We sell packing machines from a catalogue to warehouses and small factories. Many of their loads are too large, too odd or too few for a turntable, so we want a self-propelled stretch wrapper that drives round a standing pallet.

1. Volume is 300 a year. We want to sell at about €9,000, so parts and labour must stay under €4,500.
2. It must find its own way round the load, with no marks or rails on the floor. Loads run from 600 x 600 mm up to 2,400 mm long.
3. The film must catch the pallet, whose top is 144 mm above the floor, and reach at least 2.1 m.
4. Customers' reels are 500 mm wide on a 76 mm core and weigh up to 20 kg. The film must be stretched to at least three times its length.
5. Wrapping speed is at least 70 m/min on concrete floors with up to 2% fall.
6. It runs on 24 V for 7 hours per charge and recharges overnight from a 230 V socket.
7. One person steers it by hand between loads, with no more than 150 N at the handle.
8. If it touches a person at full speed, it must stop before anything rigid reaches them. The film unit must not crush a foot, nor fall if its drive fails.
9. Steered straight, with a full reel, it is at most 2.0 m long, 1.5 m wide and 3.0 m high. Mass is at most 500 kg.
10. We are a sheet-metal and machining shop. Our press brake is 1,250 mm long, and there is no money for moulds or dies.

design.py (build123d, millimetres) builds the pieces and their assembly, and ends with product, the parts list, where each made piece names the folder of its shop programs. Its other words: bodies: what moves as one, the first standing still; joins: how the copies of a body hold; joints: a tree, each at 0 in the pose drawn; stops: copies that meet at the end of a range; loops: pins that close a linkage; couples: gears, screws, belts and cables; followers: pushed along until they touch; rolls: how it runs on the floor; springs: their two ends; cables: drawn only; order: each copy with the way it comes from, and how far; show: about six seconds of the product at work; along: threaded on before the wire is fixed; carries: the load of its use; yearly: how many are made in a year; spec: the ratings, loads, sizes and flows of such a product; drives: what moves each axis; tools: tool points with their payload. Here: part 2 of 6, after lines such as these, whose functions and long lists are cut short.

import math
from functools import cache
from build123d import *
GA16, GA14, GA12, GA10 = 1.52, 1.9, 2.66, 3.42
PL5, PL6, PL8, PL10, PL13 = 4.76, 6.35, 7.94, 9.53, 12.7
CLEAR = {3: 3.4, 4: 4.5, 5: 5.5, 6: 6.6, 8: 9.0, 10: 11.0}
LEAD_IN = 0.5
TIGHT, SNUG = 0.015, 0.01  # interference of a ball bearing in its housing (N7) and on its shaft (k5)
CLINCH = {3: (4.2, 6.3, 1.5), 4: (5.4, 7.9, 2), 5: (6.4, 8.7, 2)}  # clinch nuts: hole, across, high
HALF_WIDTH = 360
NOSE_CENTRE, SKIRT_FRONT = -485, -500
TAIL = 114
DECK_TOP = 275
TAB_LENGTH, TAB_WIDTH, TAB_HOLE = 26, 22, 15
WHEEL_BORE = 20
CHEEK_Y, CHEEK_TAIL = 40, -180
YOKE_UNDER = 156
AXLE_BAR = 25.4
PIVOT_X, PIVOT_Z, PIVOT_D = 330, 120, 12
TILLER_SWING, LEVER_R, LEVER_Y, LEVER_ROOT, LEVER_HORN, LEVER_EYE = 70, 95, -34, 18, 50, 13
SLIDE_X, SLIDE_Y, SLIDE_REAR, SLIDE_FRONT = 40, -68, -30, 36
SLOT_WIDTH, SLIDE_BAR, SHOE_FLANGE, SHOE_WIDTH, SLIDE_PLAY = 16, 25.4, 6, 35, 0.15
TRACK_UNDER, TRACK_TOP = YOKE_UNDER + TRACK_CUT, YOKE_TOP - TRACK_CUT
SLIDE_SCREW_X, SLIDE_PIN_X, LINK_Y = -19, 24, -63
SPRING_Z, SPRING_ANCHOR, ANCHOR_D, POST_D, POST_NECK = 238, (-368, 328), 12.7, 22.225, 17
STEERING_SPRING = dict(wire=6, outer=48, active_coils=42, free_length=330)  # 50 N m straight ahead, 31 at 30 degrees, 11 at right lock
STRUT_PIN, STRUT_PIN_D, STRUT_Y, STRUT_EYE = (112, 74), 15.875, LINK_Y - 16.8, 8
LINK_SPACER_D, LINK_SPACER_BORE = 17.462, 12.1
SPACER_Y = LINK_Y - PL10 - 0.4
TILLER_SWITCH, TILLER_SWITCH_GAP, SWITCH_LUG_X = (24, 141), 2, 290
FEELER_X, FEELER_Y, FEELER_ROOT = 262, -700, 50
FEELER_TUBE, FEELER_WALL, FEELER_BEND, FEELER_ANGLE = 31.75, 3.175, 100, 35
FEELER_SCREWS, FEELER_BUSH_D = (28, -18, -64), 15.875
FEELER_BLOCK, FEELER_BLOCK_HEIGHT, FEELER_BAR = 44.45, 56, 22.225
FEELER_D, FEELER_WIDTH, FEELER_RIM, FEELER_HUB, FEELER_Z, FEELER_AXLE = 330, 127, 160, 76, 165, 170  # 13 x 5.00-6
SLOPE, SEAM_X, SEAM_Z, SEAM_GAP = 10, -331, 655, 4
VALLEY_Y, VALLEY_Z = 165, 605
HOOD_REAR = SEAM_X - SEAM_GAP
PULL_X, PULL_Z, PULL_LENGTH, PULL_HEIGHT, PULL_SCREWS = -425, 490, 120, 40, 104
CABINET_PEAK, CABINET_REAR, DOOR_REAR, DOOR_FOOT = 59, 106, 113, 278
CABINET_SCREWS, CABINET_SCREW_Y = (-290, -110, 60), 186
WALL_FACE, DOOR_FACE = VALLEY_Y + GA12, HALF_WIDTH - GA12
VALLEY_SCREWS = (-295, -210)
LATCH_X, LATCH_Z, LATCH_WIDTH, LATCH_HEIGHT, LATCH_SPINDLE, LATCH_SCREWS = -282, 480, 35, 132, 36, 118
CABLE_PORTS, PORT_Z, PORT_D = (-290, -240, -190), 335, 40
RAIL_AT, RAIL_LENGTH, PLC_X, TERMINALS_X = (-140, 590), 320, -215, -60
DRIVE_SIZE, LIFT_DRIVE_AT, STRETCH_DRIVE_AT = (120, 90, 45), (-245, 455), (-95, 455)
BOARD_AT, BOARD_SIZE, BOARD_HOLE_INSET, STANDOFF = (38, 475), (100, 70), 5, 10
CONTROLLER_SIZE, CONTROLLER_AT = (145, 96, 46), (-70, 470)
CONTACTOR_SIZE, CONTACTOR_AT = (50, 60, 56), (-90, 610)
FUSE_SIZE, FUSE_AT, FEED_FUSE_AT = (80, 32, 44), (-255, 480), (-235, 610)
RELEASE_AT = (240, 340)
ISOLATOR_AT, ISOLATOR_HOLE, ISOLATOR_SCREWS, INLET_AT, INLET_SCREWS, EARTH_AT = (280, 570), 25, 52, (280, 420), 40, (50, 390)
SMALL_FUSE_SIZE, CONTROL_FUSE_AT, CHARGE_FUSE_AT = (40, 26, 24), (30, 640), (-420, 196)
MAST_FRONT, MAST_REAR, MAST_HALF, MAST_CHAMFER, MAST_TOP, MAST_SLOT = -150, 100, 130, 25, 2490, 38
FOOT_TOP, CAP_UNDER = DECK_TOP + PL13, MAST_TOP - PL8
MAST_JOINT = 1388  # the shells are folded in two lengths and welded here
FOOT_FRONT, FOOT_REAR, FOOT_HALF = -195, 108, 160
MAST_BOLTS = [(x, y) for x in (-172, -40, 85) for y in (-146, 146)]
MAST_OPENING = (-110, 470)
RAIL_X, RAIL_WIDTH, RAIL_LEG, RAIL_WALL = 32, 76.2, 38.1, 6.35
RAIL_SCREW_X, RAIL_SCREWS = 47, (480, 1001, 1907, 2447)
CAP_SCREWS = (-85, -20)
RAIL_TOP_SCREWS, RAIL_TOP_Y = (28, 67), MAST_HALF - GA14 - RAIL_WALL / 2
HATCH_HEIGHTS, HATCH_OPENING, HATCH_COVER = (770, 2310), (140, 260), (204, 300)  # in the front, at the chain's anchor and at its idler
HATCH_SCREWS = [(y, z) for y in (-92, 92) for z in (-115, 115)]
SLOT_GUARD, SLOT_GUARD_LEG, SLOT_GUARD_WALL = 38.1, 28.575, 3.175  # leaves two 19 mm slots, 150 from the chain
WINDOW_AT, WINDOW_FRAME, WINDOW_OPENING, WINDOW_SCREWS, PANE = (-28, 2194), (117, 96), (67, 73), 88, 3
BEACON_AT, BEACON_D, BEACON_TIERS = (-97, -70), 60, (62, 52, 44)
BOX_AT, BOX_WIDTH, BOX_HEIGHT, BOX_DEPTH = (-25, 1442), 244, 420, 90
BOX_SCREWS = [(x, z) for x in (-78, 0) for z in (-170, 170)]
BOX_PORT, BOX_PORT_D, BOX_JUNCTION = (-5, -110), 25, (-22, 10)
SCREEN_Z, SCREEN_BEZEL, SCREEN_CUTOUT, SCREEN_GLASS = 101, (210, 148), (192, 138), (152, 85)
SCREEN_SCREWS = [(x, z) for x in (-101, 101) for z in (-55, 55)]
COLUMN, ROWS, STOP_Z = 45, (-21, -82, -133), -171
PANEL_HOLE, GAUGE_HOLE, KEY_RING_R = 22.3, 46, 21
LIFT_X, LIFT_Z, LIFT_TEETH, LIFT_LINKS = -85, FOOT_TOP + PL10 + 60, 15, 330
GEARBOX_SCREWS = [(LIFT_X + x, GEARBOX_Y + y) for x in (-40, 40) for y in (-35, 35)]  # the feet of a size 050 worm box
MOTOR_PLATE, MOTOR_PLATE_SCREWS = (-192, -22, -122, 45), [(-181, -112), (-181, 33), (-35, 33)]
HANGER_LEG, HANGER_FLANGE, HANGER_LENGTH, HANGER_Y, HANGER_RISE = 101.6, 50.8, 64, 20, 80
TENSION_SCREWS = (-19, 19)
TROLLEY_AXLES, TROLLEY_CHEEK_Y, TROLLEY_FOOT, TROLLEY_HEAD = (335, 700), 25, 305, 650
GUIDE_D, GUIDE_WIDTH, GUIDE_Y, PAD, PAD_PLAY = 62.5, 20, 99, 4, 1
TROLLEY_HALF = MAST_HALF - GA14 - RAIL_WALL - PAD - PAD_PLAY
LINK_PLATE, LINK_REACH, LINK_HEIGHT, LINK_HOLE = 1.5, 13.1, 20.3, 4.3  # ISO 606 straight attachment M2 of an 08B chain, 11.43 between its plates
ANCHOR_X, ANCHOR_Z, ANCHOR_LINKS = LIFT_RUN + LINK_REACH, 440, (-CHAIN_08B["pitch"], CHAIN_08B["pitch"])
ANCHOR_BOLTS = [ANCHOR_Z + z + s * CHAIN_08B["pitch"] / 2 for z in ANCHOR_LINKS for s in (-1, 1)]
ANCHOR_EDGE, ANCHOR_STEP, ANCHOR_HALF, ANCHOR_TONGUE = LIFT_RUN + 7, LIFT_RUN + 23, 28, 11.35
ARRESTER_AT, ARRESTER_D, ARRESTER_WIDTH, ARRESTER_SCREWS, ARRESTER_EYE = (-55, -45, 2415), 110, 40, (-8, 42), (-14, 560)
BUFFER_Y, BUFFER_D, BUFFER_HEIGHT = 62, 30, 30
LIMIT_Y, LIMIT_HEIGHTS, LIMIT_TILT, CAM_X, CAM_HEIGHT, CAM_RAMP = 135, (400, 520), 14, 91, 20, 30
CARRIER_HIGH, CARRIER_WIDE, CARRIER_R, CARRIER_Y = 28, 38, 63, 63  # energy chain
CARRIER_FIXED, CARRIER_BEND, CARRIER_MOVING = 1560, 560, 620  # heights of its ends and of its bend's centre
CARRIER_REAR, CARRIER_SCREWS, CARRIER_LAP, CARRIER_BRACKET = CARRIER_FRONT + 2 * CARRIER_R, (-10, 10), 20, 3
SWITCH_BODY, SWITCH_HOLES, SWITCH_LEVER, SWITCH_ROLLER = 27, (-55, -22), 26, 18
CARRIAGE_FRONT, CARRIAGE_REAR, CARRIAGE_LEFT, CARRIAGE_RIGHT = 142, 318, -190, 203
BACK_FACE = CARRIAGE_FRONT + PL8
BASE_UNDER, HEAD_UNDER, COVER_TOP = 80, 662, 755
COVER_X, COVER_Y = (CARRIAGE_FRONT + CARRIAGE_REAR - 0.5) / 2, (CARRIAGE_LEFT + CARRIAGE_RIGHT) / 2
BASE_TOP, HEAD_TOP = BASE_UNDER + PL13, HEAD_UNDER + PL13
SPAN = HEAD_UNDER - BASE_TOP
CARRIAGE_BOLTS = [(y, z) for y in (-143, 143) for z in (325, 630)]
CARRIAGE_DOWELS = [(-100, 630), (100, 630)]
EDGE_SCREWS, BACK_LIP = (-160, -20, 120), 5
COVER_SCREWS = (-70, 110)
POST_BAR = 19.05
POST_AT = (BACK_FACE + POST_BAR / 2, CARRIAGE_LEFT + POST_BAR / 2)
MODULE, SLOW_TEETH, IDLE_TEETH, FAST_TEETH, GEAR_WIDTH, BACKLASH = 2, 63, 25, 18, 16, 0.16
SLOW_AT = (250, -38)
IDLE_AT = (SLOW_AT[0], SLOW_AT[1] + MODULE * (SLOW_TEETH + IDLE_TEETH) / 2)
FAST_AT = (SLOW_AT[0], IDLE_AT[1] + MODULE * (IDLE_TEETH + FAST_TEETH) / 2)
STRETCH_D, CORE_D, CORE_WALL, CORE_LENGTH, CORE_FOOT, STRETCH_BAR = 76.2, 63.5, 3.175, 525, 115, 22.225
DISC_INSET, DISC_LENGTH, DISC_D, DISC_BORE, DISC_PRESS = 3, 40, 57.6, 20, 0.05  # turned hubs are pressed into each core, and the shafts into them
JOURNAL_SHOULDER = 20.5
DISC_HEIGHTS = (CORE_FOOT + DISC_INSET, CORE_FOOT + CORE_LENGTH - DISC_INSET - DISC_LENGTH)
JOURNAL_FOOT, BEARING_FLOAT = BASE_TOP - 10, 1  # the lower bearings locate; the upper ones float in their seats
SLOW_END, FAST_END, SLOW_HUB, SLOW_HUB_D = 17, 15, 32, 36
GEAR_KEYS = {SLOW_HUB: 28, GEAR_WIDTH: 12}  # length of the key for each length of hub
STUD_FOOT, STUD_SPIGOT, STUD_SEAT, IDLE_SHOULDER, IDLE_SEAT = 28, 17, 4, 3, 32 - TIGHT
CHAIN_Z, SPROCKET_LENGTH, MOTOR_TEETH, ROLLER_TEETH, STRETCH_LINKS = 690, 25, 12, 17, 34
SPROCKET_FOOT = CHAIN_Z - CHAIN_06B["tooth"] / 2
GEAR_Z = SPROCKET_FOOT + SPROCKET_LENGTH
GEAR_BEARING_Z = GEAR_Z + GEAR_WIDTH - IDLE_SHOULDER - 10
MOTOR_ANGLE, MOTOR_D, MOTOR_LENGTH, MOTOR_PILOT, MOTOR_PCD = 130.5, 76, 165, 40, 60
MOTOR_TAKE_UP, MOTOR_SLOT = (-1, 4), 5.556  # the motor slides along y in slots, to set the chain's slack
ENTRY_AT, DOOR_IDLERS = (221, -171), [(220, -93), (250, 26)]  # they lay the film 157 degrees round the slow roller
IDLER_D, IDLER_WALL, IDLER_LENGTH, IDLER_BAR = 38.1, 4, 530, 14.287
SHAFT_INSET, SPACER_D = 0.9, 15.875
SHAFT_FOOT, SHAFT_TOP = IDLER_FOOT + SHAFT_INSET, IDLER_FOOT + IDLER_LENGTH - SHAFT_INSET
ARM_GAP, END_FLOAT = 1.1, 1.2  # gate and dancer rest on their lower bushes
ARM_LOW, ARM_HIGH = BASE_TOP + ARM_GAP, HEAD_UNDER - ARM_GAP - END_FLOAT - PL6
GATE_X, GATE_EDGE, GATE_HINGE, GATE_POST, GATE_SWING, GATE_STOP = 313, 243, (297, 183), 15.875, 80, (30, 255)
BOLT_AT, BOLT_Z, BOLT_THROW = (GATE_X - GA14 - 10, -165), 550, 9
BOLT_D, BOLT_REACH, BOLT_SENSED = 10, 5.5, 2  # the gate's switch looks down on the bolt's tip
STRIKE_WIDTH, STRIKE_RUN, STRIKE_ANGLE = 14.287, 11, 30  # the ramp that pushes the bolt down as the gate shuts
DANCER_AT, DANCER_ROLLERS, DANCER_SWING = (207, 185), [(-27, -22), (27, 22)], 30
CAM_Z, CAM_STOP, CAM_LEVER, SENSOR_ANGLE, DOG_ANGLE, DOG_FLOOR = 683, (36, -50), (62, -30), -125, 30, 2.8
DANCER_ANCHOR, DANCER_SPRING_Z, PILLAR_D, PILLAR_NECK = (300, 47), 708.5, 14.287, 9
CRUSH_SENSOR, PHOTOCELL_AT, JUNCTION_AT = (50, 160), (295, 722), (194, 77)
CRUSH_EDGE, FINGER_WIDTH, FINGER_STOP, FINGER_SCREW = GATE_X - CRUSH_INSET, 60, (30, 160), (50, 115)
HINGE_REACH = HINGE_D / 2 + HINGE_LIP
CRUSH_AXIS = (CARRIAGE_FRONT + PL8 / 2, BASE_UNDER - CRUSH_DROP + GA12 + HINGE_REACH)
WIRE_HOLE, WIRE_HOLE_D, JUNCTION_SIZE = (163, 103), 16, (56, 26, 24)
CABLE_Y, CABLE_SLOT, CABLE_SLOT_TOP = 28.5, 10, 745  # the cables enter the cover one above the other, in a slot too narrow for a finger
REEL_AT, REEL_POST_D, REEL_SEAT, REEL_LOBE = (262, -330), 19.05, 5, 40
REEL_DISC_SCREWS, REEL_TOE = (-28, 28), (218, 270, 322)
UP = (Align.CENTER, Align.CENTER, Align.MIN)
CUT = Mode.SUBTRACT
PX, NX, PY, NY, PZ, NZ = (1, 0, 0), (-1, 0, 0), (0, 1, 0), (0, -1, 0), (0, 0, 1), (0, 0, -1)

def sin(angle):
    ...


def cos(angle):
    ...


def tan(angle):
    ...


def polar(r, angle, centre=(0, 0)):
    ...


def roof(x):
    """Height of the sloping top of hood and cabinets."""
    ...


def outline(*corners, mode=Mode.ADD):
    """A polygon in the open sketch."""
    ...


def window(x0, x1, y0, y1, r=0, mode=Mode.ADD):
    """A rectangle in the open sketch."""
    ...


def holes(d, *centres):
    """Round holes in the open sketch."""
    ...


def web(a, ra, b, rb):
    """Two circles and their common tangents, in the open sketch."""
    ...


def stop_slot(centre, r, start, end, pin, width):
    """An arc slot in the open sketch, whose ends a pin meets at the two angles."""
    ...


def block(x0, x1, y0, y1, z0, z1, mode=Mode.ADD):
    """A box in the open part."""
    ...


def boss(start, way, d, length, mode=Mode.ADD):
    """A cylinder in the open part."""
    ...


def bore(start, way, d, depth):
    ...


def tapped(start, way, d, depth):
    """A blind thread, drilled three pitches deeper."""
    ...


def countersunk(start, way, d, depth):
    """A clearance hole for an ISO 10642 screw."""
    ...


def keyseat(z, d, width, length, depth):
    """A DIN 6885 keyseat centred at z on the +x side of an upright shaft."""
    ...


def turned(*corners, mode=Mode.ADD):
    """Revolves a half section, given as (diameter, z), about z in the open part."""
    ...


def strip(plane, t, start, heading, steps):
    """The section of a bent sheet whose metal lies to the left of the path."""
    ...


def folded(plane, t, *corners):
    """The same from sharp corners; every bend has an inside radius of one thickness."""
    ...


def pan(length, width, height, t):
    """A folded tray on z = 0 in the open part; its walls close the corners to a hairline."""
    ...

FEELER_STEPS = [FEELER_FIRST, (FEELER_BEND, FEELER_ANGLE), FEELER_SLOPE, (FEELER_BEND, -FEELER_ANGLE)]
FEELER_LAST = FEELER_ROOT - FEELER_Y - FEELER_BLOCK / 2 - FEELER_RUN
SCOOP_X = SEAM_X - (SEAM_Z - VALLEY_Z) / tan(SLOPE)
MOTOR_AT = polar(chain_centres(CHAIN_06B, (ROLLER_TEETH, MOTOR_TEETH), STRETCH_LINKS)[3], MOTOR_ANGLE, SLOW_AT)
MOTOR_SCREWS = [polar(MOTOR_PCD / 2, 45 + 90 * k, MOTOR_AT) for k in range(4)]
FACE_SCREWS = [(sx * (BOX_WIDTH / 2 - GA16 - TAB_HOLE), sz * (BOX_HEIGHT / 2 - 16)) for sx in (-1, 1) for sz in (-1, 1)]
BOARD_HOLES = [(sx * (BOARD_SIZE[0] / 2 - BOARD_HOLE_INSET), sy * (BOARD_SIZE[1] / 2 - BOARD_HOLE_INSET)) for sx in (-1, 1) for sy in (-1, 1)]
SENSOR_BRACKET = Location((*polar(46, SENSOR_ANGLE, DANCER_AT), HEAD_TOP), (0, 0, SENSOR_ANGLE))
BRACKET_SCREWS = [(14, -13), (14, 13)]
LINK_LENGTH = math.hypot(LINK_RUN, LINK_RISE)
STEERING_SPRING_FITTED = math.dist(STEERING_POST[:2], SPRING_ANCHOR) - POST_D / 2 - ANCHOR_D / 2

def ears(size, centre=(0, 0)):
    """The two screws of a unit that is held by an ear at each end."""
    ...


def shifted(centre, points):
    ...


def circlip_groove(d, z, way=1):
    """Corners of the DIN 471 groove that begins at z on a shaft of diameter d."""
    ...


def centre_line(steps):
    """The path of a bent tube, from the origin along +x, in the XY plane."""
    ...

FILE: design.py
def make_lever_boss():
    """One shoulder screw holds the link, a spacer and the gas spring's eye on it."""
    with BuildPart() as part:
        length = LEVER_Y - LINK_Y
        turned((0, -PL10), (11, -PL10), (12, LEAD_IN - PL10), (12, 0), (22, 0), (22, length - LEAD_IN), (21, length), (0, length))
        tapped((0, 0, length), NZ, 10, 19)
    return part.part


def make_link_spacer():
    return plain_tube(LINK_SPACER_D, (LINK_SPACER_D - LINK_SPACER_BORE) / 2, SPACER_Y - STRUT_Y - 0.1)


def make_strut_pin():
    """Welded in the right cheek, for the gas spring's rear eye."""
    with BuildPart() as pin:
        d, root, clip = 11.95, STRUT_Y + CHEEK_Y + PL10, STRUT_EYE + 0.2
        turned((0, root - PL10), (11, root - PL10), (12, root - PL10 + LEAD_IN), (12, root), (STRUT_PIN_D, root), (STRUT_PIN_D, 0), (d, 0), *circlip_groove(d, clip),
               (d, clip + 3), (d - 2, clip + 4), (0, clip + 4))
    return pin.part


def make_switch_lug():
    """It hangs under the yoke plate and takes an M12 x 1 switch."""
    with BuildPart() as lug:
        with BuildSketch() as flat:
            window(-12, 12, -12, YOKE_UNDER - TILLER_SWITCH[1])
            fillet(flat.vertices().group_by(Axis.Y)[0], 5)
            holes(12, (0, 0))
        extrude(amount=PL6)
    return lug.part


def make_tiller_pin():
    with BuildPart() as pin:
        d, grip = PIVOT_D - 0.04, 2 * (CHEEK_Y + PL10) + 0.4
        turned((0, -4), (17, -4), (18, -3.5), (18, 0), (d, 0), *circlip_groove(d, grip), (d, grip + 3), (d - 2, grip + 4), (0, grip + 4))
    return pin.part


def make_slide_link():
    with BuildPart() as link:
        with BuildSketch():
            web((0, 0), 10, (LINK_LENGTH, 0), 12)
            holes(8, (0, 0))
            holes(12, (LINK_LENGTH, 0))
        extrude(amount=PL10)
    return link.part


def make_slide_shoe():
    """Its flange rides on the yoke plate at z = 0; the tongue fills the slot."""
    with BuildPart() as shoe:
        length, middle = SLIDE_FRONT - SLIDE_REAR, ((SLIDE_FRONT + SLIDE_REAR) / 2, 0)
        with BuildSketch():
            with Locations(middle):
                Rectangle(length + 4, SHOE_WIDTH)
        extrude(amount=SHOE_FLANGE)
        with BuildSketch():
            with Locations(middle):
                SlotOverall(length, SLOT_WIDTH - 0.1)
        extrude(amount=TRACK_UNDER - TRACK_TOP - SLIDE_PLAY)
        for x, d in ((0, 10), (SLIDE_SCREW_X, 6)):
            bore((x, 0, SHOE_FLANGE), NZ, CLEAR[d], 30)
    return shoe.part


def make_slide_block():
    with BuildPart() as part:
        half = SLIDE_BAR / 2
        with BuildSketch(Plane.XY.offset(-half)):
            window(SLIDE_REAR, SLIDE_FRONT, -half, half)
            window(SLIDE_PIN_X - 15, SLIDE_FRONT + 1, -half - 1, LINK_Y - SLIDE_Y, mode=CUT)  # room for the link
            holes(10, (0, 0))
            holes(6, (SLIDE_SCREW_X, 0))
        extrude(amount=SLIDE_BAR)
        bore((SLIDE_PIN_X, half, 0), NY, 6, SLIDE_BAR)
    return part.part


def make_spring_post():
    with BuildPart() as post:
        neck = SPRING_Z - TRACK_TOP - SHOE_FLANGE
        turned((CLEAR[10], 0), (POST_D, 0), (POST_D, neck - 3), (POST_NECK, neck - 3), (POST_NECK, neck + 3), (POST_D, neck + 3), (POST_D, neck + 6),
               (POST_D - 1, neck + 6.5), (CLEAR[10], neck + 6.5))
    return post.part


def coil_spring(spring, fitted):
    with BuildPart() as coil:
        Cylinder(spring["outer"] / 2, fitted, align=UP)
        Cylinder(spring["outer"] / 2 - spring["wire"], fitted, align=UP, mode=CUT)
    return coil.part


def make_steering_spring():
    return coil_spring(STEERING_SPRING, STEERING_SPRING_FITTED)


def make_feeler_arm():
    with BuildPart() as arm:
        with BuildSketch(Plane.YZ):
            RectangleRounded(FEELER_TUBE, FEELER_TUBE, FEELER_WALL + 1)
            RectangleRounded(FEELER_TUBE - 2 * FEELER_WALL, FEELER_TUBE - 2 * FEELER_WALL, 1, mode=CUT)
        sweep(path=centre_line([*FEELER_STEPS, FEELER_LAST]))
        for y in FEELER_SCREWS:
            bore((FEELER_ROOT - y, FEELER_TUBE / 2, 0), NY, 16, FEELER_TUBE)
    return arm.part


def make_feeler_bush():
    """Welded through the arm, so that its screw doesn't crush the tube."""
    return plain_tube(FEELER_BUSH_D, (FEELER_BUSH_D - CLEAR[8]) / 2, FEELER_TUBE)


def make_feeler_clamp():
    with BuildPart() as part:
        Box(FEELER_BLOCK, FEELER_BLOCK, FEELER_BLOCK_HEIGHT)
        bore((0, 0, FEELER_BLOCK_HEIGHT / 2), NZ, 22.5, FEELER_BLOCK_HEIGHT)
        bore((0, -FEELER_BLOCK / 2, 0), PY, 10, FEELER_BLOCK / 2)
    return part.part


def make_feeler_axle():
    with BuildPart() as axle:
        d, hub = WHEEL_BORE - 0.05, FEELER_HUB + 0.4
        turned((0, -hub - 5), (d - 2, -hub - 5), (d, -hub - 4), *circlip_groove(d, -hub - 1.3), (d, 0), (FEELER_BAR, 0), (FEELER_BAR, FEELER_AXLE - 1), (FEELER_BAR - 2, FEELER_AXLE), (0, FEELER_AXLE))
    return axle.part


# ---------------------------------------------------------------- hood and cabinets

def make_hood_wall():
    with BuildPart() as wall:
        run = HOOD_REAR - NOSE_CENTRE
        extrude(strip(Plane.XY.offset(DECK_TOP), GA16, (HOOD_REAR, HALF_WIDTH), 180, [run, (HALF_WIDTH, 180), run]), amount=SEAM_Z - DECK_TOP)
        split(bisect_by=Plane(origin=(SEAM_X, 0, SEAM_Z - GA16 / cos(SLOPE)), z_dir=(-sin(SLOPE), 0, cos(SLOPE))), keep=Keep.BOTTOM)
        with BuildSketch(Plane.XZ):
            with Locations((PULL_X, PULL_Z)):
                SlotOverall(PULL_SCREWS - 14, PULL_HEIGHT - 9)
                with GridLocations(PULL_SCREWS, 0, 2, 1):
                    Circle(CLINCH[4][0] / 2)
        extrude(amount=HALF_WIDTH + 1, both=True, mode=CUT)
        bore((NOSE_CENTRE - HALF_WIDTH - 1, 0, DECK_TOP + TAB_HOLE), PX, CLEAR[5], 5)
    return wall.part


def make_hood_top():
    """Drawn level, with its upper face on z = 0 and its origin over the nose's centre; a tongue folds down into the scoop."""
    with BuildPart() as top:
        rear, fold = ((x - NOSE_CENTRE) / cos(SLOPE) for x in (HOOD_REAR, SCOOP_X))
        with BuildSketch():
            with BuildLine():
                EllipticalCenterArc((0, 0), HALF_WIDTH / cos(SLOPE), HALF_WIDTH, start_angle=90, arc_size=180)
                Polyline((0, -HALF_WIDTH), (rear, -HALF_WIDTH), (rear, HALF_WIDTH), (0, HALF_WIDTH))
            make_face()
            window(fold - 4, rear + 1, -VALLEY_Y - GA16, VALLEY_Y + GA16, mode=CUT)
        extrude(amount=-GA16)
        tongue = folded(Plane.XZ, GA16, polar(HOOD_REAR - SCOOP_X, -SLOPE, (fold, 0)), (fold, 0), (fold - 4, 0))
        extrude(tongue, amount=VALLEY_Y, both=True)
    return top.part


def make_scoop_cheek():
    with BuildPart() as cheek:
        with BuildSketch():
            outline((SCOOP_X, VALLEY_Z - 4), (HOOD_REAR, VALLEY_Z - 4), (HOOD_REAR, roof(HOOD_REAR)), (SCOOP_X, VALLEY_Z))
        extrude(amount=GA16)
    return cheek.part


def cabinet_corners(rear, foot):
    return [(rear, foot), (rear, roof(CABINET_PEAK) - (rear - CABINET_PEAK)), (CABINET_PEAK, roof(CABINET_PEAK)), (SEAM_X, SEAM_Z), (SEAM_X, foot)]


def cabinet_shell(side):
    """Front, roof and back of a cabinet; side is -1 on the left and 1 on the right."""
    with BuildPart() as shell:
        section = folded(Plane.XZ.offset(-side * WALL_FACE), GA14, *cabinet_corners(CABINET_REAR, DECK_TOP))
        extrude(section, amount=DOOR_FACE - WALL_FACE, dir=(0, side, 0))
        if side > 0:
            bore((CABINET_REAR, *ISOLATOR_AT), NX, ISOLATOR_HOLE, GA14)
            bore((CABINET_REAR, *RELEASE_AT), NX, 12.3, GA14)
            block(CABINET_REAR - 5, CABINET_REAR + 1, INLET_AT[0] - 14, INLET_AT[0] + 14, INLET_AT[1] - 10, INLET_AT[1] + 10, CUT)  # IEC 60320 C14 inlet
            for s in (-1, 1):
                bore((CABINET_REAR, INLET_AT[0] + s * INLET_SCREWS / 2, INLET_AT[1]), NX, CLINCH[3][0], GA14)
                bore((CABINET_REAR, ISOLATOR_AT[0] + s * ISOLATOR_SCREWS / 2, ISOLATOR_AT[1]), NX, CLEAR[5], GA14)
    return shell.part


def make_left_cabinet_shell():
    return cabinet_shell(-1)


def make_right_cabinet_shell():
    return cabinet_shell(1)


LEFT_WALL_SCREWS = [*ears(DRIVE_SIZE, LIFT_DRIVE_AT), *ears(DRIVE_SIZE, STRETCH_DRIVE_AT)]
RIGHT_WALL_SCREWS = [*ears(CONTROLLER_SIZE, CONTROLLER_AT), *ears(CONTACTOR_SIZE, CONTACTOR_AT), *ears(FUSE_SIZE, FUSE_AT), *ears(SMALL_FUSE_SIZE, CONTROL_FUSE_AT)]
FEED_FUSE_SCREWS = ears(FUSE_SIZE, FEED_FUSE_AT)
DIN_RAIL_SCREWS = shifted(RAIL_AT, [(10 - RAIL_LENGTH / 2, 0), (RAIL_LENGTH / 2 - 10, 0)])


def cabinet_wall(side):
    """The inner wall, which carries the electrics; its foot flange is screwed to the deck."""
    with BuildPart() as wall:
        with BuildSketch(Plane.XZ.offset(-side * VALLEY_Y)):
            outline(*cabinet_corners(CABINET_REAR, DECK_TOP + 2 * GA12))
            holes(PORT_D, *((x, PORT_Z) for x in CABLE_PORTS))
            holes(CLINCH[4][0], *(RIGHT_WALL_SCREWS + FEED_FUSE_SCREWS if side > 0 else LEFT_WALL_SCREWS + DIN_RAIL_SCREWS))
            if side < 0:
                holes(CLINCH[3][0], *shifted(BOARD_AT, BOARD_HOLES))
            else:
                holes(CLINCH[5][0], EARTH_AT)
        extrude(amount=GA12, dir=(0, side, 0))
        corners = [(side * VALLEY_Y, DECK_TOP + 12), (side * VALLEY_Y, DECK_TOP), (side * (CABINET_SCREW_Y + 14), DECK_TOP)]
        extrude(folded(Plane.YZ.offset(SEAM_X + 10), GA12, *corners[::side]), amount=CABINET_REAR - SEAM_X - 20, dir=PX)
        for x in CABINET_SCREWS:
            bore((x, side * CABINET_SCREW_Y, DECK_TOP), PZ, CLEAR[6], GA12)
    return wall.part


def make_left_cabinet_wall():
    return cabinet_wall(-1)


def make_right_cabinet_wall():
    return cabinet_wall(1)


def make_cabinet_door():
    with BuildPart() as door:
        with BuildSketch() as flat:
            outline(*cabinet_corners(DOOR_REAR, DOOR_FOOT))
            fillet(flat.vertices(), 3)
            window(LATCH_X - 13, LATCH_X + 13, LATCH_Z - 52, LATCH_Z + 52, 2, CUT)
            holes(CLEAR[4], *((LATCH_X, LATCH_Z + s * LATCH_SCREWS / 2) for s in (-1, 1)))
        extrude(amount=GA12)
    return door.part


def make_valley_cover():
    with BuildPart() as cover:
        with BuildSketch():
            window(SEAM_X, MAST_REAR - MAST_CHAMFER, 1 - VALLEY_Y, VALLEY_Y - 1)  # it ends short of the limit switches
            front, wide = MAST_FRONT - 1, MAST_HALF + 5
            outline((front, MAST_CHAMFER - MAST_HALF), (front + MAST_CHAMFER + 5, -wide), (TAIL, -wide), (TAIL, wide), (front + MAST_CHAMFER + 5, wide), (front, MAST_HALF - MAST_CHAMFER), mode=CUT)
            holes(CLEAR[5], *((x, s * (VALLEY_Y - TAB_HOLE)) for x in VALLEY_SCREWS for s in (-1, 1)))
        extrude(amount=GA14)
    return cover.part


# ---------------------------------------------------------------- mast

def mast_corners():
    """The right half of the mast's outline, from the edge of the rear slot to the front seam."""
    narrow = MAST_HALF - MAST_CHAMFER
    return [(MAST_REAR, MAST_SLOT), (MAST_REAR, narrow), (MAST_REAR - MAST_CHAMFER, MAST_HALF), (MAST_FRONT + MAST_CHAMFER, MAST_HALF), (MAST_FRONT, narrow), (MAST_FRONT, 0)]


def mast_shell(side, foot, top):
    with BuildPart() as shell:
        extrude(folded(Plane.XY.offset(foot), GA14, *[(x, side * y) for x, y in mast_corners()][::side]), amount=top - foot, dir=PZ)
        if foot < MAST_OPENING[1]:
            block(MAST_FRONT - 1, MAST_OPENING[0], -MAST_HALF - 1, MAST_HALF + 1, 0, MAST_OPENING[1], CUT)  # for the lift drive
        with BuildSketch(Plane.XZ):
            with Locations(*((RAIL_SCREW_X, z) for z in RAIL_SCREWS)):
                Circle(CLEAR[6] / 2)
            with Locations(*((x, CAP_UNDER - TAB_HOLE) for x in CAP_SCREWS)):
                Circle(CLEAR[5] / 2)
            if side < 0:
                with Locations(WINDOW_AT):
                    RectangleRounded(*WINDOW_OPENING, 3)
                    with Locations((-WINDOW_SCREWS / 2, 0)):
                        Circle(CLINCH[4][0] / 2)
                    with Locations((WINDOW_SCREWS / 2, 0)):
                        Circle(CLEAR[4] / 2)  # this screw goes into the rail
                with Locations(*shifted(BOX_AT, BOX_SCREWS)):
                    Circle(CLINCH[5][0] / 2)
                with Locations(*shifted(BOX_AT, [BOX_PORT])):
                    Circle(BOX_PORT_D / 2)
                with Locations(*shifted(BOX_AT, ears(JUNCTION_SIZE, BOX_JUNCTION))):
                    Circle(CLINCH[4][0] / 2)
        extrude(amount=MAST_HALF + 1, dir=(0, side, 0), mode=CUT)
        with BuildSketch(Plane.YZ.offset(MAST_FRONT)):
            with Locations(*((0, z) for z in HATCH_HEIGHTS)):
                RectangleRounded(*HATCH_OPENING, 10)
                with Locations(*HATCH_SCREWS):
                    Circle(CLINCH[5][0] / 2)
            with Locations(*((CARRIER_Y + y, CARRIER_FIXED - CARRIER_LAP) for y in CARRIER_SCREWS)):
                Circle(CLEAR[5] / 2)
        extrude(amount=GA14, mode=CUT)
    return shell.part


def make_lower_left_shell():
    return mast_shell(-1, FOOT_TOP, MAST_JOINT)


def make_lower_right_shell():
    return mast_shell(1, FOOT_TOP, MAST_JOINT)


def make_upper_left_shell():
    return mast_shell(-1, MAST_JOINT, CAP_UNDER)


def make_upper_right_shell():
    return mast_shell(1, MAST_JOINT, CAP_UNDER)


def make_mast_foot():
    with BuildPart() as foot:
        with BuildSketch():
            window(FOOT_FRONT, FOOT_REAR, -FOOT_HALF, FOOT_HALF, 10)
            holes(CLEAR[10], *MAST_BOLTS)
            holes(8, (RAIL_X, -BUFFER_Y), (RAIL_X, BUFFER_Y), *MOTOR_PLATE_SCREWS)
        extrude(amount=PL13)
    return foot.part


def make_motor_plate():
    """The lift drive is bolted to it on the bench; it is screwed to the mast's foot from above."""
    with BuildPart() as plate:
        with BuildSketch():
            window(*MOTOR_PLATE, 8)
            holes(CLEAR[8], *MOTOR_PLATE_SCREWS)
        extrude(amount=PL10)
        for x, y in GEARBOX_SCREWS:
            countersunk((x, y, 0), PZ, 8, PL10)
    return plate.part


def make_hatch_cover():
    with BuildPart() as cover:
        with BuildSketch():
            RectangleRounded(*HATCH_COVER, 6)
            holes(CLEAR[5], *HATCH_SCREWS)
        extrude(amount=GA14)
    return cover.part


def guide_rail(side):
    """A channel with its back on y = 0 and its legs toward +y."""
    with BuildPart() as rail:
        with BuildSketch():
            window(-RAIL_WIDTH / 2, RAIL_WIDTH / 2, 0, RAIL_LEG)
            window(RAIL_WALL - RAIL_WIDTH / 2, RAIL_WIDTH / 2 - RAIL_WALL, RAIL_WALL, RAIL_LEG + 1, mode=CUT)
        extrude(amount=CAP_UNDER - FOOT_TOP)
        for z in RAIL_SCREWS:
            bore((-side * (RAIL_SCREW_X - RAIL_X), 0, z - FOOT_TOP), PY, 6, RAIL_WALL)
        for x in RAIL_TOP_SCREWS:
            tapped((-side * (x - RAIL_X), RAIL_WALL / 2, CAP_UNDER - FOOT_TOP), NZ, 4, 10)
        if side < 0:
            bore((WINDOW_AT[0] + WINDOW_SCREWS / 2 - RAIL_X, 0, WINDOW_AT[1] - FOOT_TOP), PY, 4, RAIL_WALL)
    return rail.part


def make_left_rail():
    return guide_rail(-1)


def make_right_rail():
    return guide_rail(1)


def make_slot_guard():
    """A channel in the mast's rear slot that keeps hands from the chain."""
    with BuildPart() as guard:
        with BuildSketch():
            window(-SLOT_GUARD / 2, SLOT_GUARD / 2, 0, SLOT_GUARD_LEG)
            window(SLOT_GUARD_WALL - SLOT_GUARD / 2, SLOT_GUARD / 2 - SLOT_GUARD_WALL, SLOT_GUARD_WALL, SLOT_GUARD_LEG + 1, mode=CUT)
        extrude(amount=CAP_UNDER - FOOT_TOP - 1)
        for z in (TAB_HOLE, CAP_UNDER - FOOT_TOP - TAB_HOLE):
            bore((0, 0, z), PY, CLEAR[6], SLOT_GUARD_WALL)
    return guard.part


def make_mast_cap():
    with BuildPart() as cap:
        with BuildSketch() as flat:
            right = mast_corners()[1:-1]
            outline(*right, *((x, -y) for x, y in right[::-1]))
            fillet(flat.vertices(), 2 * GA14)
            holes(20, BEACON_AT)
            holes(CLEAR[8], *((LIFT_X + x, 0) for x in TENSION_SCREWS), *((ARRESTER_AT[0] + x, ARRESTER_AT[1]) for x in ARRESTER_SCREWS))
            holes(CLEAR[4], *((x, s * RAIL_TOP_Y) for x in RAIL_TOP_SCREWS for s in (-1, 1)))
            holes(8, (RAIL_X, -BUFFER_Y), (RAIL_X, BUFFER_Y))
        extrude(amount=PL8)
    return cap.part


def make_limit_cam():
    """Its ramp rises from the origin."""
    with BuildPart() as cam:
        with BuildSketch():
            outline((0, 0), (60, 0), (60, CAM_HEIGHT), (CAM_HEIGHT / tan(CAM_RAMP), CAM_HEIGHT))
        extrude(amount=PL6)
    return cam.part


def make_window_frame():
    with BuildPart() as frame:
        with BuildSketch():
            RectangleRounded(*WINDOW_FRAME, 6)
            RectangleRounded(*WINDOW_OPENING, 2, mode=CUT)
            holes(CLEAR[4], (-WINDOW_SCREWS / 2, 0), (WINDOW_SCREWS / 2, 0))
        extrude(amount=GA12)
    return frame.part


def make_window_pane():
    with BuildPart() as pane:
        with BuildSketch():
            RectangleRounded(WINDOW_FRAME[0] - 2, WINDOW_FRAME[1] - 2, 6)
            holes(CLEAR[4], (-WINDOW_SCREWS / 2, 0), (WINDOW_SCREWS / 2, 0))
        extrude(amount=PANE)
    return pane.part


def make_control_box():
    with BuildPart() as box:
        pan(BOX_WIDTH, BOX_HEIGHT, BOX_DEPTH, GA16)
        for x, y in BOX_SCREWS:
            bore((x, y, 0), PZ, CLEAR[5], GA16)
        for x, y in ears(JUNCTION_SIZE, BOX_JUNCTION):
            bore((x, y, 0), PZ, CLEAR[4], GA16)
        bore((*BOX_PORT, 0), PZ, BOX_PORT_D, GA16)
    return box.part


def make_control_face():
    with BuildPart() as face:
        with BuildSketch():
            RectangleRounded(BOX_WIDTH - 2 * GA16 - 1, BOX_HEIGHT - 2 * GA16 - 1, 2)
            with Locations((0, SCREEN_Z)):
                Rectangle(*SCREEN_CUTOUT, mode=CUT)
            holes(CLEAR[3], *shifted((0, SCREEN_Z), SCREEN_SCREWS))
            holes(GAUGE_HOLE, (-COLUMN, ROWS[0]))
            holes(PANEL_HOLE, (0, STOP_Z), *((COLUMN, z) for z in ROWS), *((-COLUMN, z) for z in ROWS[1:]))
            holes(CLEAR[5], *FACE_SCREWS)
        extrude(amount=GA16)
    return face.part

# ---------------------------------------------------------------- lift

def make_idler_hanger():
    """An angle with its heel on the x axis, its flange toward +y and its leg toward +z."""
    with BuildPart() as hanger:
        with BuildSketch(Plane.YZ):
            outline((0, 0), (HANGER_FLANGE, 0), (HANGER_FLANGE, PL10), (PL10, PL10), (PL10, HANGER_LEG), (0, HANGER_LEG))
        extrude(amount=HANGER_LENGTH / 2, both=True)
        for x in TENSION_SCREWS:
            bore((x, HANGER_Y + PL10, 0), PZ, 8, PL10)
        bore((0, 0, HANGER_RISE), PY, CLEAR[10], PL10)
    return hanger.part


def make_idler_stud():
    with BuildPart() as stud:
        shoulder = HANGER_Y - 6
        turned((0, 0), (24, 0), (25, LEAD_IN), (25, shoulder - 1), (23, shoulder), (17 + SNUG, shoulder), *circlip_groove(17 + SNUG, shoulder + 12), (17 + SNUG, shoulder + 15), (15, shoulder + 16), (0, shoulder + 16))
        tapped((0, 0, 0), PZ, 10, 14)
    return stud.part


def make_trolley_axle():
    with BuildPart() as axle:
        half = [(AXLE_BAR, GUIDE_Y - 1), (AXLE_BAR - 2, GUIDE_Y), (17 + SNUG, GUIDE_Y), *circlip_groove(17 + SNUG, GUIDE_Y + 12), (17 + SNUG, TROLLEY_HALF - LEAD_IN), (16 + SNUG, TROLLEY_HALF), (0, TROLLEY_HALF)]
        turned(*((x, -z) for x, z in half[::-1]), *half)
        for s in (-1, 1):
            bore((0, 0, s * TROLLEY_HALF), (0, 0, -s), 8, 12)
    return axle.part


def make_trolley_cheek():
    with BuildPart() as cheek:
        with BuildSketch() as flat:
            face, head = CARRIAGE_FRONT - PL10, TROLLEY_AXLES[1] + 23
            outline((RAIL_X - 28, TROLLEY_FOOT), (face, TROLLEY_FOOT), (face, TROLLEY_HEAD), (RAIL_X + 28, head), (RAIL_X - 28, head))
            fillet(flat.vertices().group_by(Axis.X)[0], 15)
            web(ARRESTER_EYE, 14, (RAIL_X, ARRESTER_EYE[1] - 20), 30)
            holes(AXLE_BAR + 0.3, *((RAIL_X, z) for z in TROLLEY_AXLES))
            holes(11, ARRESTER_EYE)  # for the load arrester's hook
        extrude(amount=PL10)
    return cheek.part


def make_trolley_face():
    with BuildPart() as face:
        with BuildSketch() as flat:
            wide, waist, bar = CARRIAGE_BOLTS[-1][0] + 17, TROLLEY_CHEEK_Y + PL10 + 12, 42
            right = [(wide, TROLLEY_FOOT), (wide, TROLLEY_FOOT + bar), (waist, TROLLEY_FOOT + 2 * bar), (waist, TROLLEY_HEAD - 2 * bar), (wide, TROLLEY_HEAD - bar), (wide, TROLLEY_HEAD)]
            outline(*right, *((-y, z) for y, z in right[::-1]))
            window(LIMIT_Y - 14, wide, TROLLEY_FOOT, TROLLEY_HEAD)  # carries the limit switches
            fillet(flat.vertices(), 8)
            holes(4, *((LIMIT_Y, z - x) for z in LIMIT_HEIGHTS for x in SWITCH_HOLES))
            holes(CLEAR[8], *CARRIAGE_BOLTS)
            holes(8.2, *CARRIAGE_DOWELS)
        extrude(amount=PL10)
    return face.part


def make_chain_anchor():
    """Its tongue is milled to lie between the plates of the chain's attachment links."""
    with BuildPart() as arm:
        low, foot, head = TROLLEY_AXLES[0], ANCHOR_Z - ANCHOR_HALF, ANCHOR_Z + ANCHOR_HALF
        with BuildSketch() as flat:
            outline((RAIL_X - 26, low - 26), (RAIL_X + 26, low - 26), (RAIL_X + 26, low + 30), (ANCHOR_EDGE + 35, head), (ANCHOR_EDGE, head), (ANCHOR_EDGE, foot))
            fillet(flat.vertices(), 4)
            holes(AXLE_BAR + 0.3, (RAIL_X, low))
            holes(LINK_HOLE, *((ANCHOR_X, z) for z in ANCHOR_BOLTS))
        extrude(amount=PL13)
        for face, way in ((0, 1), (PL13, -1)):
            block(ANCHOR_EDGE - 1, ANCHOR_STEP, low, head + 1, face, face + way * (PL13 - ANCHOR_TONGUE) / 2, CUT)
    return arm.part


def make_cable_lug():
    """Welded on the trolley's right cheek; it carries the moving end of the energy chain."""
    with BuildPart() as lug:
        with BuildSketch() as flat:
            window(TROLLEY_CHEEK_Y + PL10, CARRIER_Y + CARRIER_WIDE / 2, CARRIER_MOVING - CARRIER_LAP, CARRIER_MOVING + CARRIER_LAP + 12)
            fillet(flat.vertices().group_by(Axis.X)[-1], 6)
            holes(5, *((CARRIER_Y + y, CARRIER_MOVING + CARRIER_LAP) for y in CARRIER_SCREWS))
        extrude(amount=PL6)
    return lug.part


def make_guide_roller():
    """The 6203 bearing seats on z = 0, behind a DIN 472 circlip."""
    with BuildPart() as roller:
        low, high, seat = -3, GUIDE_WIDTH - 3, 39.92
        turned((34, low), (GUIDE_D - 3, low), (GUIDE_D, low + 1.5), (GUIDE_D, high - 1.5), (GUIDE_D - 3, high), (seat + 1, high), (seat, high - LEAD_IN),
               (seat, 13.85), (42.5, 13.85), (42.5, 12), (seat, 12), (seat, 0), (34, 0))
    return roller.part


def make_guide_pad():
    with BuildPart() as pad:
        turned((0, -10), (7, -10), (8.1, -9), (8.1, 0), (15, 0), (15, PAD - 1), (13, PAD), (0, PAD))
    return pad.part


# ---------------------------------------------------------------- film carriage

def make_back_plate():
    with BuildPart() as plate:
        with BuildSketch():
            window(CARRIAGE_LEFT, CARRIAGE_RIGHT, CRUSH_AXIS[1] + HINGE_REACH, HEAD_TOP + BACK_LIP)
            holes(12, CRUSH_SENSOR)
            holes(6, FINGER_SCREW)
            holes(4, FINGER_STOP)
            holes(8, *CARRIAGE_BOLTS, *CARRIAGE_DOWELS)
        extrude(amount=PL8)
        for y in EDGE_SCREWS:
            for z in (BASE_UNDER, HEAD_UNDER):
                countersunk((y, z + PL13 / 2, 0), PZ, 6, PL8)
    return plate.part


def roller_seats(face, way, d, depth):
    """Seats of the two 6003 bearings and the dancer's bush, and the threads in the front edge."""
    for x, y in (SLOW_AT, FAST_AT):
        bore((x, y, face), way, 30, PL13)
        bore((x, y, face), way, d, depth)
    bore((*DANCER_AT, face), way, 14, PL13)
    for y in EDGE_SCREWS:
        tapped((BACK_FACE, y, PL13 / 2), PX, 6, 15)


def base_outline(front, inset):
    """The plan of the carriage with the reel's lobe, in the open sketch."""
    toe, rear, right = [polar(REEL_LOBE - inset, a, REEL_AT) for a in REEL_TOE], GATE_X - inset, CARRIAGE_RIGHT - inset
    with BuildSketch(mode=Mode.PRIVATE) as plan:
        with BuildLine():
            Polyline(toe[2], (rear, REEL_AT[1] + 20), (rear, right), (front, right), (front, CARRIAGE_LEFT - 14 + BACK_FACE - front), toe[0])
            ThreePointArc(*toe)
        make_face()
    add(plan.sketch)


def make_base_plate():
    with BuildPart() as plate:
        with BuildSketch():
            base_outline(BACK_FACE, 0)
            holes(8, polar(*GATE_STOP, GATE_HINGE))
        extrude(amount=PL13)
        roller_seats(PL13, NZ, 35 - TIGHT, 10)
        bore((*REEL_AT, PL13), NZ, REEL_POST_D + 0.05, REEL_SEAT)
        countersunk((*REEL_AT, 0), PZ, 10, PL13)
        for x, y in (POST_AT, GATE_HINGE, ENTRY_AT):
            countersunk((x, y, 0), PZ, 6, PL13)
    return plate.part


def make_head_plate():
    with BuildPart() as plate:
        with BuildSketch():
            window(BACK_FACE, CARRIAGE_REAR, CARRIAGE_LEFT, CARRIAGE_RIGHT)
            holes(WIRE_HOLE_D, WIRE_HOLE)
            holes(BOLT_D + 1, BOLT_AT)
            holes(8, polar(*CAM_STOP, DANCER_AT))
            for width, spots in ((MOTOR_PILOT + 0.3, [MOTOR_AT]), (MOTOR_SLOT, MOTOR_SCREWS)):
                with Locations(*shifted((0, sum(MOTOR_TAKE_UP) / 2), spots)):
                    SlotCenterToCenter(MOTOR_TAKE_UP[1] - MOTOR_TAKE_UP[0], width, rotation=90, mode=CUT)
            holes(4, *(tuple((SENSOR_BRACKET * Pos(x, y)).position)[:2] for x, y in BRACKET_SCREWS), *ears(JUNCTION_SIZE, JUNCTION_AT))
        extrude(amount=PL13)
        roller_seats(0, PZ, 35 + SNUG, 10 + BEARING_FLOAT)
        bore((*BOLT_AT, PL13), NZ, 12, PL13 - BOLT_REACH)  # M12 x 1 for the gate's switch
        bore((*IDLE_AT, PL13), NZ, STUD_SPIGOT, STUD_SEAT)
        countersunk((*IDLE_AT, 0), PZ, 10, PL13)
        countersunk((*DANCER_ANCHOR, 0), PZ, 6, PL13)
        with BuildSketch(Plane.XZ.offset(-BOLT_AT[1])):
            outline((CARRIAGE_REAR - STRIKE_RUN, 0), (CARRIAGE_REAR, 0), (CARRIAGE_REAR, STRIKE_RUN * tan(STRIKE_ANGLE)))
        extrude(amount=STRIKE_WIDTH / 2, both=True, mode=CUT)
        for x, y in (POST_AT, GATE_HINGE, ENTRY_AT):
            countersunk((x, y, PL13), NZ, 6, PL13)
        for y in COVER_SCREWS:
            tapped((CARRIAGE_REAR, y, PL13 / 2), NX, 5, 11)
    return plate.part


def make_corner_post():
    with BuildPart() as post:
        Box(POST_BAR, POST_BAR, SPAN, align=UP)
        tapped((0, 0, 0), PZ, 6, 15)
        tapped((0, 0, SPAN), NZ, 6, 15)
    return post.part


def make_hinge_post():
    with BuildPart() as post:
        Cylinder(GATE_POST / 2, SPAN, align=UP)
        tapped((0, 0, 0), PZ, 6, 15)
        tapped((0, 0, SPAN), NZ, 6, 15)
    return post.part


def make_carriage_cover():
    """Drawn open side up, about the middle of its roof."""
    with BuildPart() as cover:
        length, width, height = CARRIAGE_REAR - CARRIAGE_FRONT + 2 * GA16 + 0.5, CARRIAGE_RIGHT - CARRIAGE_LEFT + 2 * GA16 + 1, COVER_TOP - HEAD_UNDER
        pan(length, width, height, GA16)
        for y in COVER_SCREWS:
            bore((length / 2, COVER_Y - y, height - PL13 / 2), NX, CLEAR[5], GA16)
        with BuildSketch(Plane.YZ.offset(-length / 2)):
            window(COVER_Y - CABLE_Y - CABLE_SLOT / 2, COVER_Y - CABLE_Y + CABLE_SLOT / 2, COVER_TOP - CABLE_SLOT_TOP, height + 10, 4)
        extrude(amount=GA16, mode=CUT)
        block(length / 2 - GA16, length / 2, COVER_Y - BOLT_AT[1] - 8, COVER_Y - BOLT_AT[1] + 8, height - BOLT_REACH - 2.5, height, CUT)  # the gate's bolt passes here
        bore((PHOTOCELL_AT[0] - COVER_X, -width / 2, COVER_TOP - PHOTOCELL_AT[1]), PY, 18.3, GA16)
    return cover.part


def make_roller_journal():
    """The lower end of a stretch roller; its 6003 bearing stands on z = 0."""
    with BuildPart() as journal:
        seat, press, hub = 17 + SNUG, DISC_BORE + DISC_PRESS, DISC_HEIGHTS[0] - JOURNAL_FOOT
        turned((0, 0), (seat - 1, 0), (seat, LEAD_IN), (seat, 10), (JOURNAL_SHOULDER, 10), (JOURNAL_SHOULDER, 12), (STRETCH_BAR, 12), (STRETCH_BAR, hub), (press, hub),
               (press, hub + DISC_LENGTH - 1), (press - 1, hub + DISC_LENGTH), (0, hub + DISC_LENGTH))
    return journal.part


def stretch_shaft(d, step, hub):
    """The upper end of a stretch roller, pressed into its hub from z = 0; the keyed end starts at the height step, and holds a gear with a hub of that length."""
    with BuildPart() as shaft:
        seat, press, end = 17 + SNUG, DISC_BORE + DISC_PRESS, d - 0.02
        collar, step, gear = (z - DISC_HEIGHTS[1] for z in (HEAD_UNDER, step, GEAR_Z))
        clip = gear + hub
        turned((0, 0), (press - 1, 0), (press, 1), (press, DISC_LENGTH), (STRETCH_BAR, DISC_LENGTH), (STRETCH_BAR, collar - 2), (JOURNAL_SHOULDER, collar - 2), (JOURNAL_SHOULDER, collar),
               (seat, collar), (seat, collar + 11), (16.98, collar + 12), (16.98, step), *([(end, step)] if d < 17 else []), *circlip_groove(end, clip), (end, clip + 3), (end - 2, clip + 4), (0, clip + 4))
        keyseat(clip - hub / 2, d, 5, GEAR_KEYS[hub], 3)
        if step < gear:
            keyseat(step + SPROCKET_LENGTH / 2, d, 5, 20, 3)
    return shaft.part


def make_slow_shaft():
    return stretch_shaft(SLOW_END, SPROCKET_FOOT, SLOW_HUB)


def make_fast_shaft():
    return stretch_shaft(FAST_END, GEAR_Z, GEAR_WIDTH)


def plain_tube(d, wall, length):
    with BuildPart() as tube:
        Cylinder(d / 2, length, align=UP)
        Cylinder(d / 2 - wall, length, align=UP, mode=CUT)
    return tube.part


def make_roller_core():
    """Each end is bored for its hub."""
    with BuildPart() as core:
        seat, depth = DISC_D - DISC_PRESS, DISC_INSET + DISC_LENGTH
        half = [(CORE_D - 2 * CORE_WALL, depth), (seat, depth), (seat, LEAD_IN), (seat + 1, 0), (CORE_D - 1, 0), (CORE_D, LEAD_IN)]
        turned(*half, *((d, CORE_LENGTH - z) for d, z in half[::-1]))
    return core.part


def make_roller_sleeve():
    return plain_tube(STRETCH_D, (STRETCH_D - CORE_D - 0.1) / 2, CORE_LENGTH - 10)


def make_roller_disc():
    with BuildPart() as disc:
        half = [(DISC_BORE, LEAD_IN), (DISC_BORE + 1, 0), (DISC_D - 0.4, 0), (DISC_D, 0.2)]
        turned(*half, *((d, DISC_LENGTH - z) for d, z in half[::-1]))
    return disc.part


def gear_bore(d, length, stock=0):
    """Corners of a gear's bore; the idle gear's is the seat of a 6201, under a shoulder."""
    d -= stock
    if d > 30:
        return [(28, length), (28, length - IDLE_SHOULDER), (d, length - IDLE_SHOULDER), (d, LEAD_IN), (d + 1, 0)]
    return [(d + 1, length), (d, length - LEAD_IN), (d, LEAD_IN), (d + 1, 0)]


def gear_blank(teeth, d, length=GEAR_WIDTH):
    """As turned, with stock in the bore for grinding."""
    with BuildPart() as blank:
        tip = MODULE * (teeth + 2)
        turned((tip, 0), (tip, GEAR_WIDTH), *([(SLOW_HUB_D, GEAR_WIDTH), (SLOW_HUB_D, length)] if length > GEAR_WIDTH else []), *gear_bore(d, length, 0.2))
    return blank.part


def spur_gear(teeth, d, keyed, length=GEAR_WIDTH):
    """An involute spur gear with a tooth on +x."""
    pitch = MODULE * teeth / 2
    base, tip, root = pitch * cos(20), pitch + MODULE, pitch - 1.25 * MODULE
    involute = lambda r: math.degrees(math.sqrt((r / base) ** 2 - 1) - math.acos(base / r)) if r > base else 0
    half = lambda r: math.degrees((math.pi * MODULE / 2 - BACKLASH) / 2 / pitch) + involute(pitch) - involute(r)
    radii = [max(base, root) + (tip - max(base, root)) * f for f in (0, 0.15, 0.4, 0.7, 1)]
    with BuildPart() as gear:
        with BuildSketch():
            with BuildLine():
                for k in range(teeth):
                    mid = 360 * k / teeth
                    for s in (-1, 1):
                        Spline(*(polar(r, mid + s * half(r)) for r in radii))
                        if base > root:
                            Line(polar(root, mid + s * half(root)), polar(base, mid + s * half(base)))
                    ThreePointArc(*(polar(tip, mid + s * half(tip)) for s in (-1, 0, 1)))
                    ThreePointArc(polar(root, mid + half(root)), polar(root, mid + 180 / teeth), polar(root, mid + 360 / teeth - half(root)))
            make_face()
        extrude(amount=GEAR_WIDTH)
        if length > GEAR_WIDTH:
            boss((0, 0, 0), PZ, SLOW_HUB_D, length)
        turned((0, 0), (0, length), *gear_bore(d, length), mode=CUT)
        if keyed:
            block(0, d / 2 + 2.3, -2.5, 2.5, 0, length, CUT)  # DIN 6885 keyway
    return gear.part


def make_slow_gear():
    return spur_gear(SLOW_TEETH, SLOW_END, True, SLOW_HUB)


def make_fast_gear():
    return spur_gear(FAST_TEETH, FAST_END, True)


def make_idle_gear():
    return spur_gear(IDLE_TEETH, IDLE_SEAT, False)


def make_gear_stud():
    """Its foot stands on z = 0, and its spigot locates it in the head plate."""
    with BuildPart() as stud:
        d, spigot, neck = 12 + SNUG, STUD_SPIGOT - 0.04, GEAR_Z - HEAD_TOP - 2
        shoulder, end = GEAR_BEARING_Z - HEAD_TOP, LEAD_IN - STUD_SEAT
        turned((0, end), (spigot - 1, end), (spigot, end + LEAD_IN), (spigot, 0), (STUD_FOOT, 0), (STUD_FOOT, neck - 3), (STUD_FOOT - 6, neck), (16, neck), (16, shoulder), (d, shoulder),
               *circlip_groove(d, shoulder + 10), (d, shoulder + 13), (d - 2, shoulder + 14), (0, shoulder + 14))
        tapped((0, 0, end), PZ, 10, 19)
    return stud.part


def make_idler_tube():
    """A 6201 bearing seats in each end."""
    with BuildPart() as tube:
        inside, seat = IDLER_D - 2 * IDLER_WALL, 32 - TIGHT
        half = [(inside, 11), (seat, 11), (seat, LEAD_IN), (seat + 1, 0), (IDLER_D - 1, 0), (IDLER_D, LEAD_IN)]
        turned(*half, *((d, IDLER_LENGTH - z) for d, z in half[::-1]))
    return tube.part


def make_idler_shaft():
    with BuildPart() as shaft:
        length, shoulder = SHAFT_TOP - SHAFT_FOOT, 11 - SHAFT_INSET
        half = [(0, 0), (11 + SNUG, 0), (12 + SNUG, LEAD_IN), (12 + SNUG, shoulder), (IDLER_BAR, shoulder)]
        turned(*half, *((d, length - z) for d, z in half[::-1]))
        tapped((0, 0, 0), PZ, 6, 15)
        tapped((0, 0, length), NZ, 6, 15)
    return shaft.part


def make_entry_spacer():
    return plain_tube(SPACER_D, (SPACER_D - CLEAR[6]) / 2, SHAFT_FOOT - BASE_TOP)


def make_arm_spacer():
    return plain_tube(SPACER_D, (SPACER_D - CLEAR[6]) / 2, SHAFT_FOOT - END_FLOAT / 2 - ARM_LOW - PL6)


def make_gate_panel():
    """The threading door."""
    with BuildPart() as panel:
        section = folded(Plane.XY.offset(ARM_LOW), GA14, (GATE_EDGE, CARRIAGE_LEFT), (GATE_X, CARRIAGE_LEFT), (GATE_X, GATE_HINGE[1]))
        extrude(section, amount=ARM_HIGH + PL6 - ARM_LOW, dir=PZ)
        with BuildSketch(Plane.YZ.offset(GATE_X)):
            with Locations((BOLT_AT[1], BOLT_Z - BOLT_THROW / 2)):
                SlotCenterToCenter(BOLT_THROW, 15, rotation=90)
            with Locations((BOLT_AT[1], BOLT_Z - 32), (BOLT_AT[1], BOLT_Z + 75)):
                Circle(CLEAR[4] / 2)
        extrude(amount=-GA14, mode=CUT)
    return panel.part


def make_gate_stile():
    """A closed section between the arms, so that the film's pull doesn't twist the gate."""
    with BuildPart() as stile:
        with BuildSketch():
            RectangleRounded(FEELER_TUBE, FEELER_TUBE, FEELER_WALL + 1)
            RectangleRounded(FEELER_TUBE - 2 * FEELER_WALL, FEELER_TUBE - 2 * FEELER_WALL, 1, mode=CUT)
        extrude(amount=ARM_HIGH - ARM_LOW - PL6)
    return stile.part


def gate_arm(face):
    """Its screws are sunk into the lower face (0) or the upper one (1)."""
    with BuildPart() as arm:
        with BuildSketch():
            edge = GATE_X - GA14
            window(edge - 38, edge, -140, GATE_HINGE[1])
            for x, y in DOOR_IDLERS:
                web((x, y), 14, (edge - 22, y), 20)
            web(GATE_HINGE, 14, polar(GATE_STOP[0], GATE_STOP[1] - GATE_SWING, GATE_HINGE), 13)
            outline(GATE_HINGE, *(polar(GATE_STOP[0] + 13, GATE_STOP[1] - GATE_SWING + a, GATE_HINGE) for a in (0, 25, 50)))
            holes(18, GATE_HINGE)
            stop_slot(GATE_HINGE, GATE_STOP[0], GATE_STOP[1] - GATE_SWING, GATE_STOP[1], 8, 9)
        extrude(amount=PL6)
        for x, y in DOOR_IDLERS:
            countersunk((x, y, face * PL6), NZ if face else PZ, 6, PL6)
    return arm.part


def make_lower_gate_arm():
    return gate_arm(0)


def make_upper_gate_arm():
    return gate_arm(1)
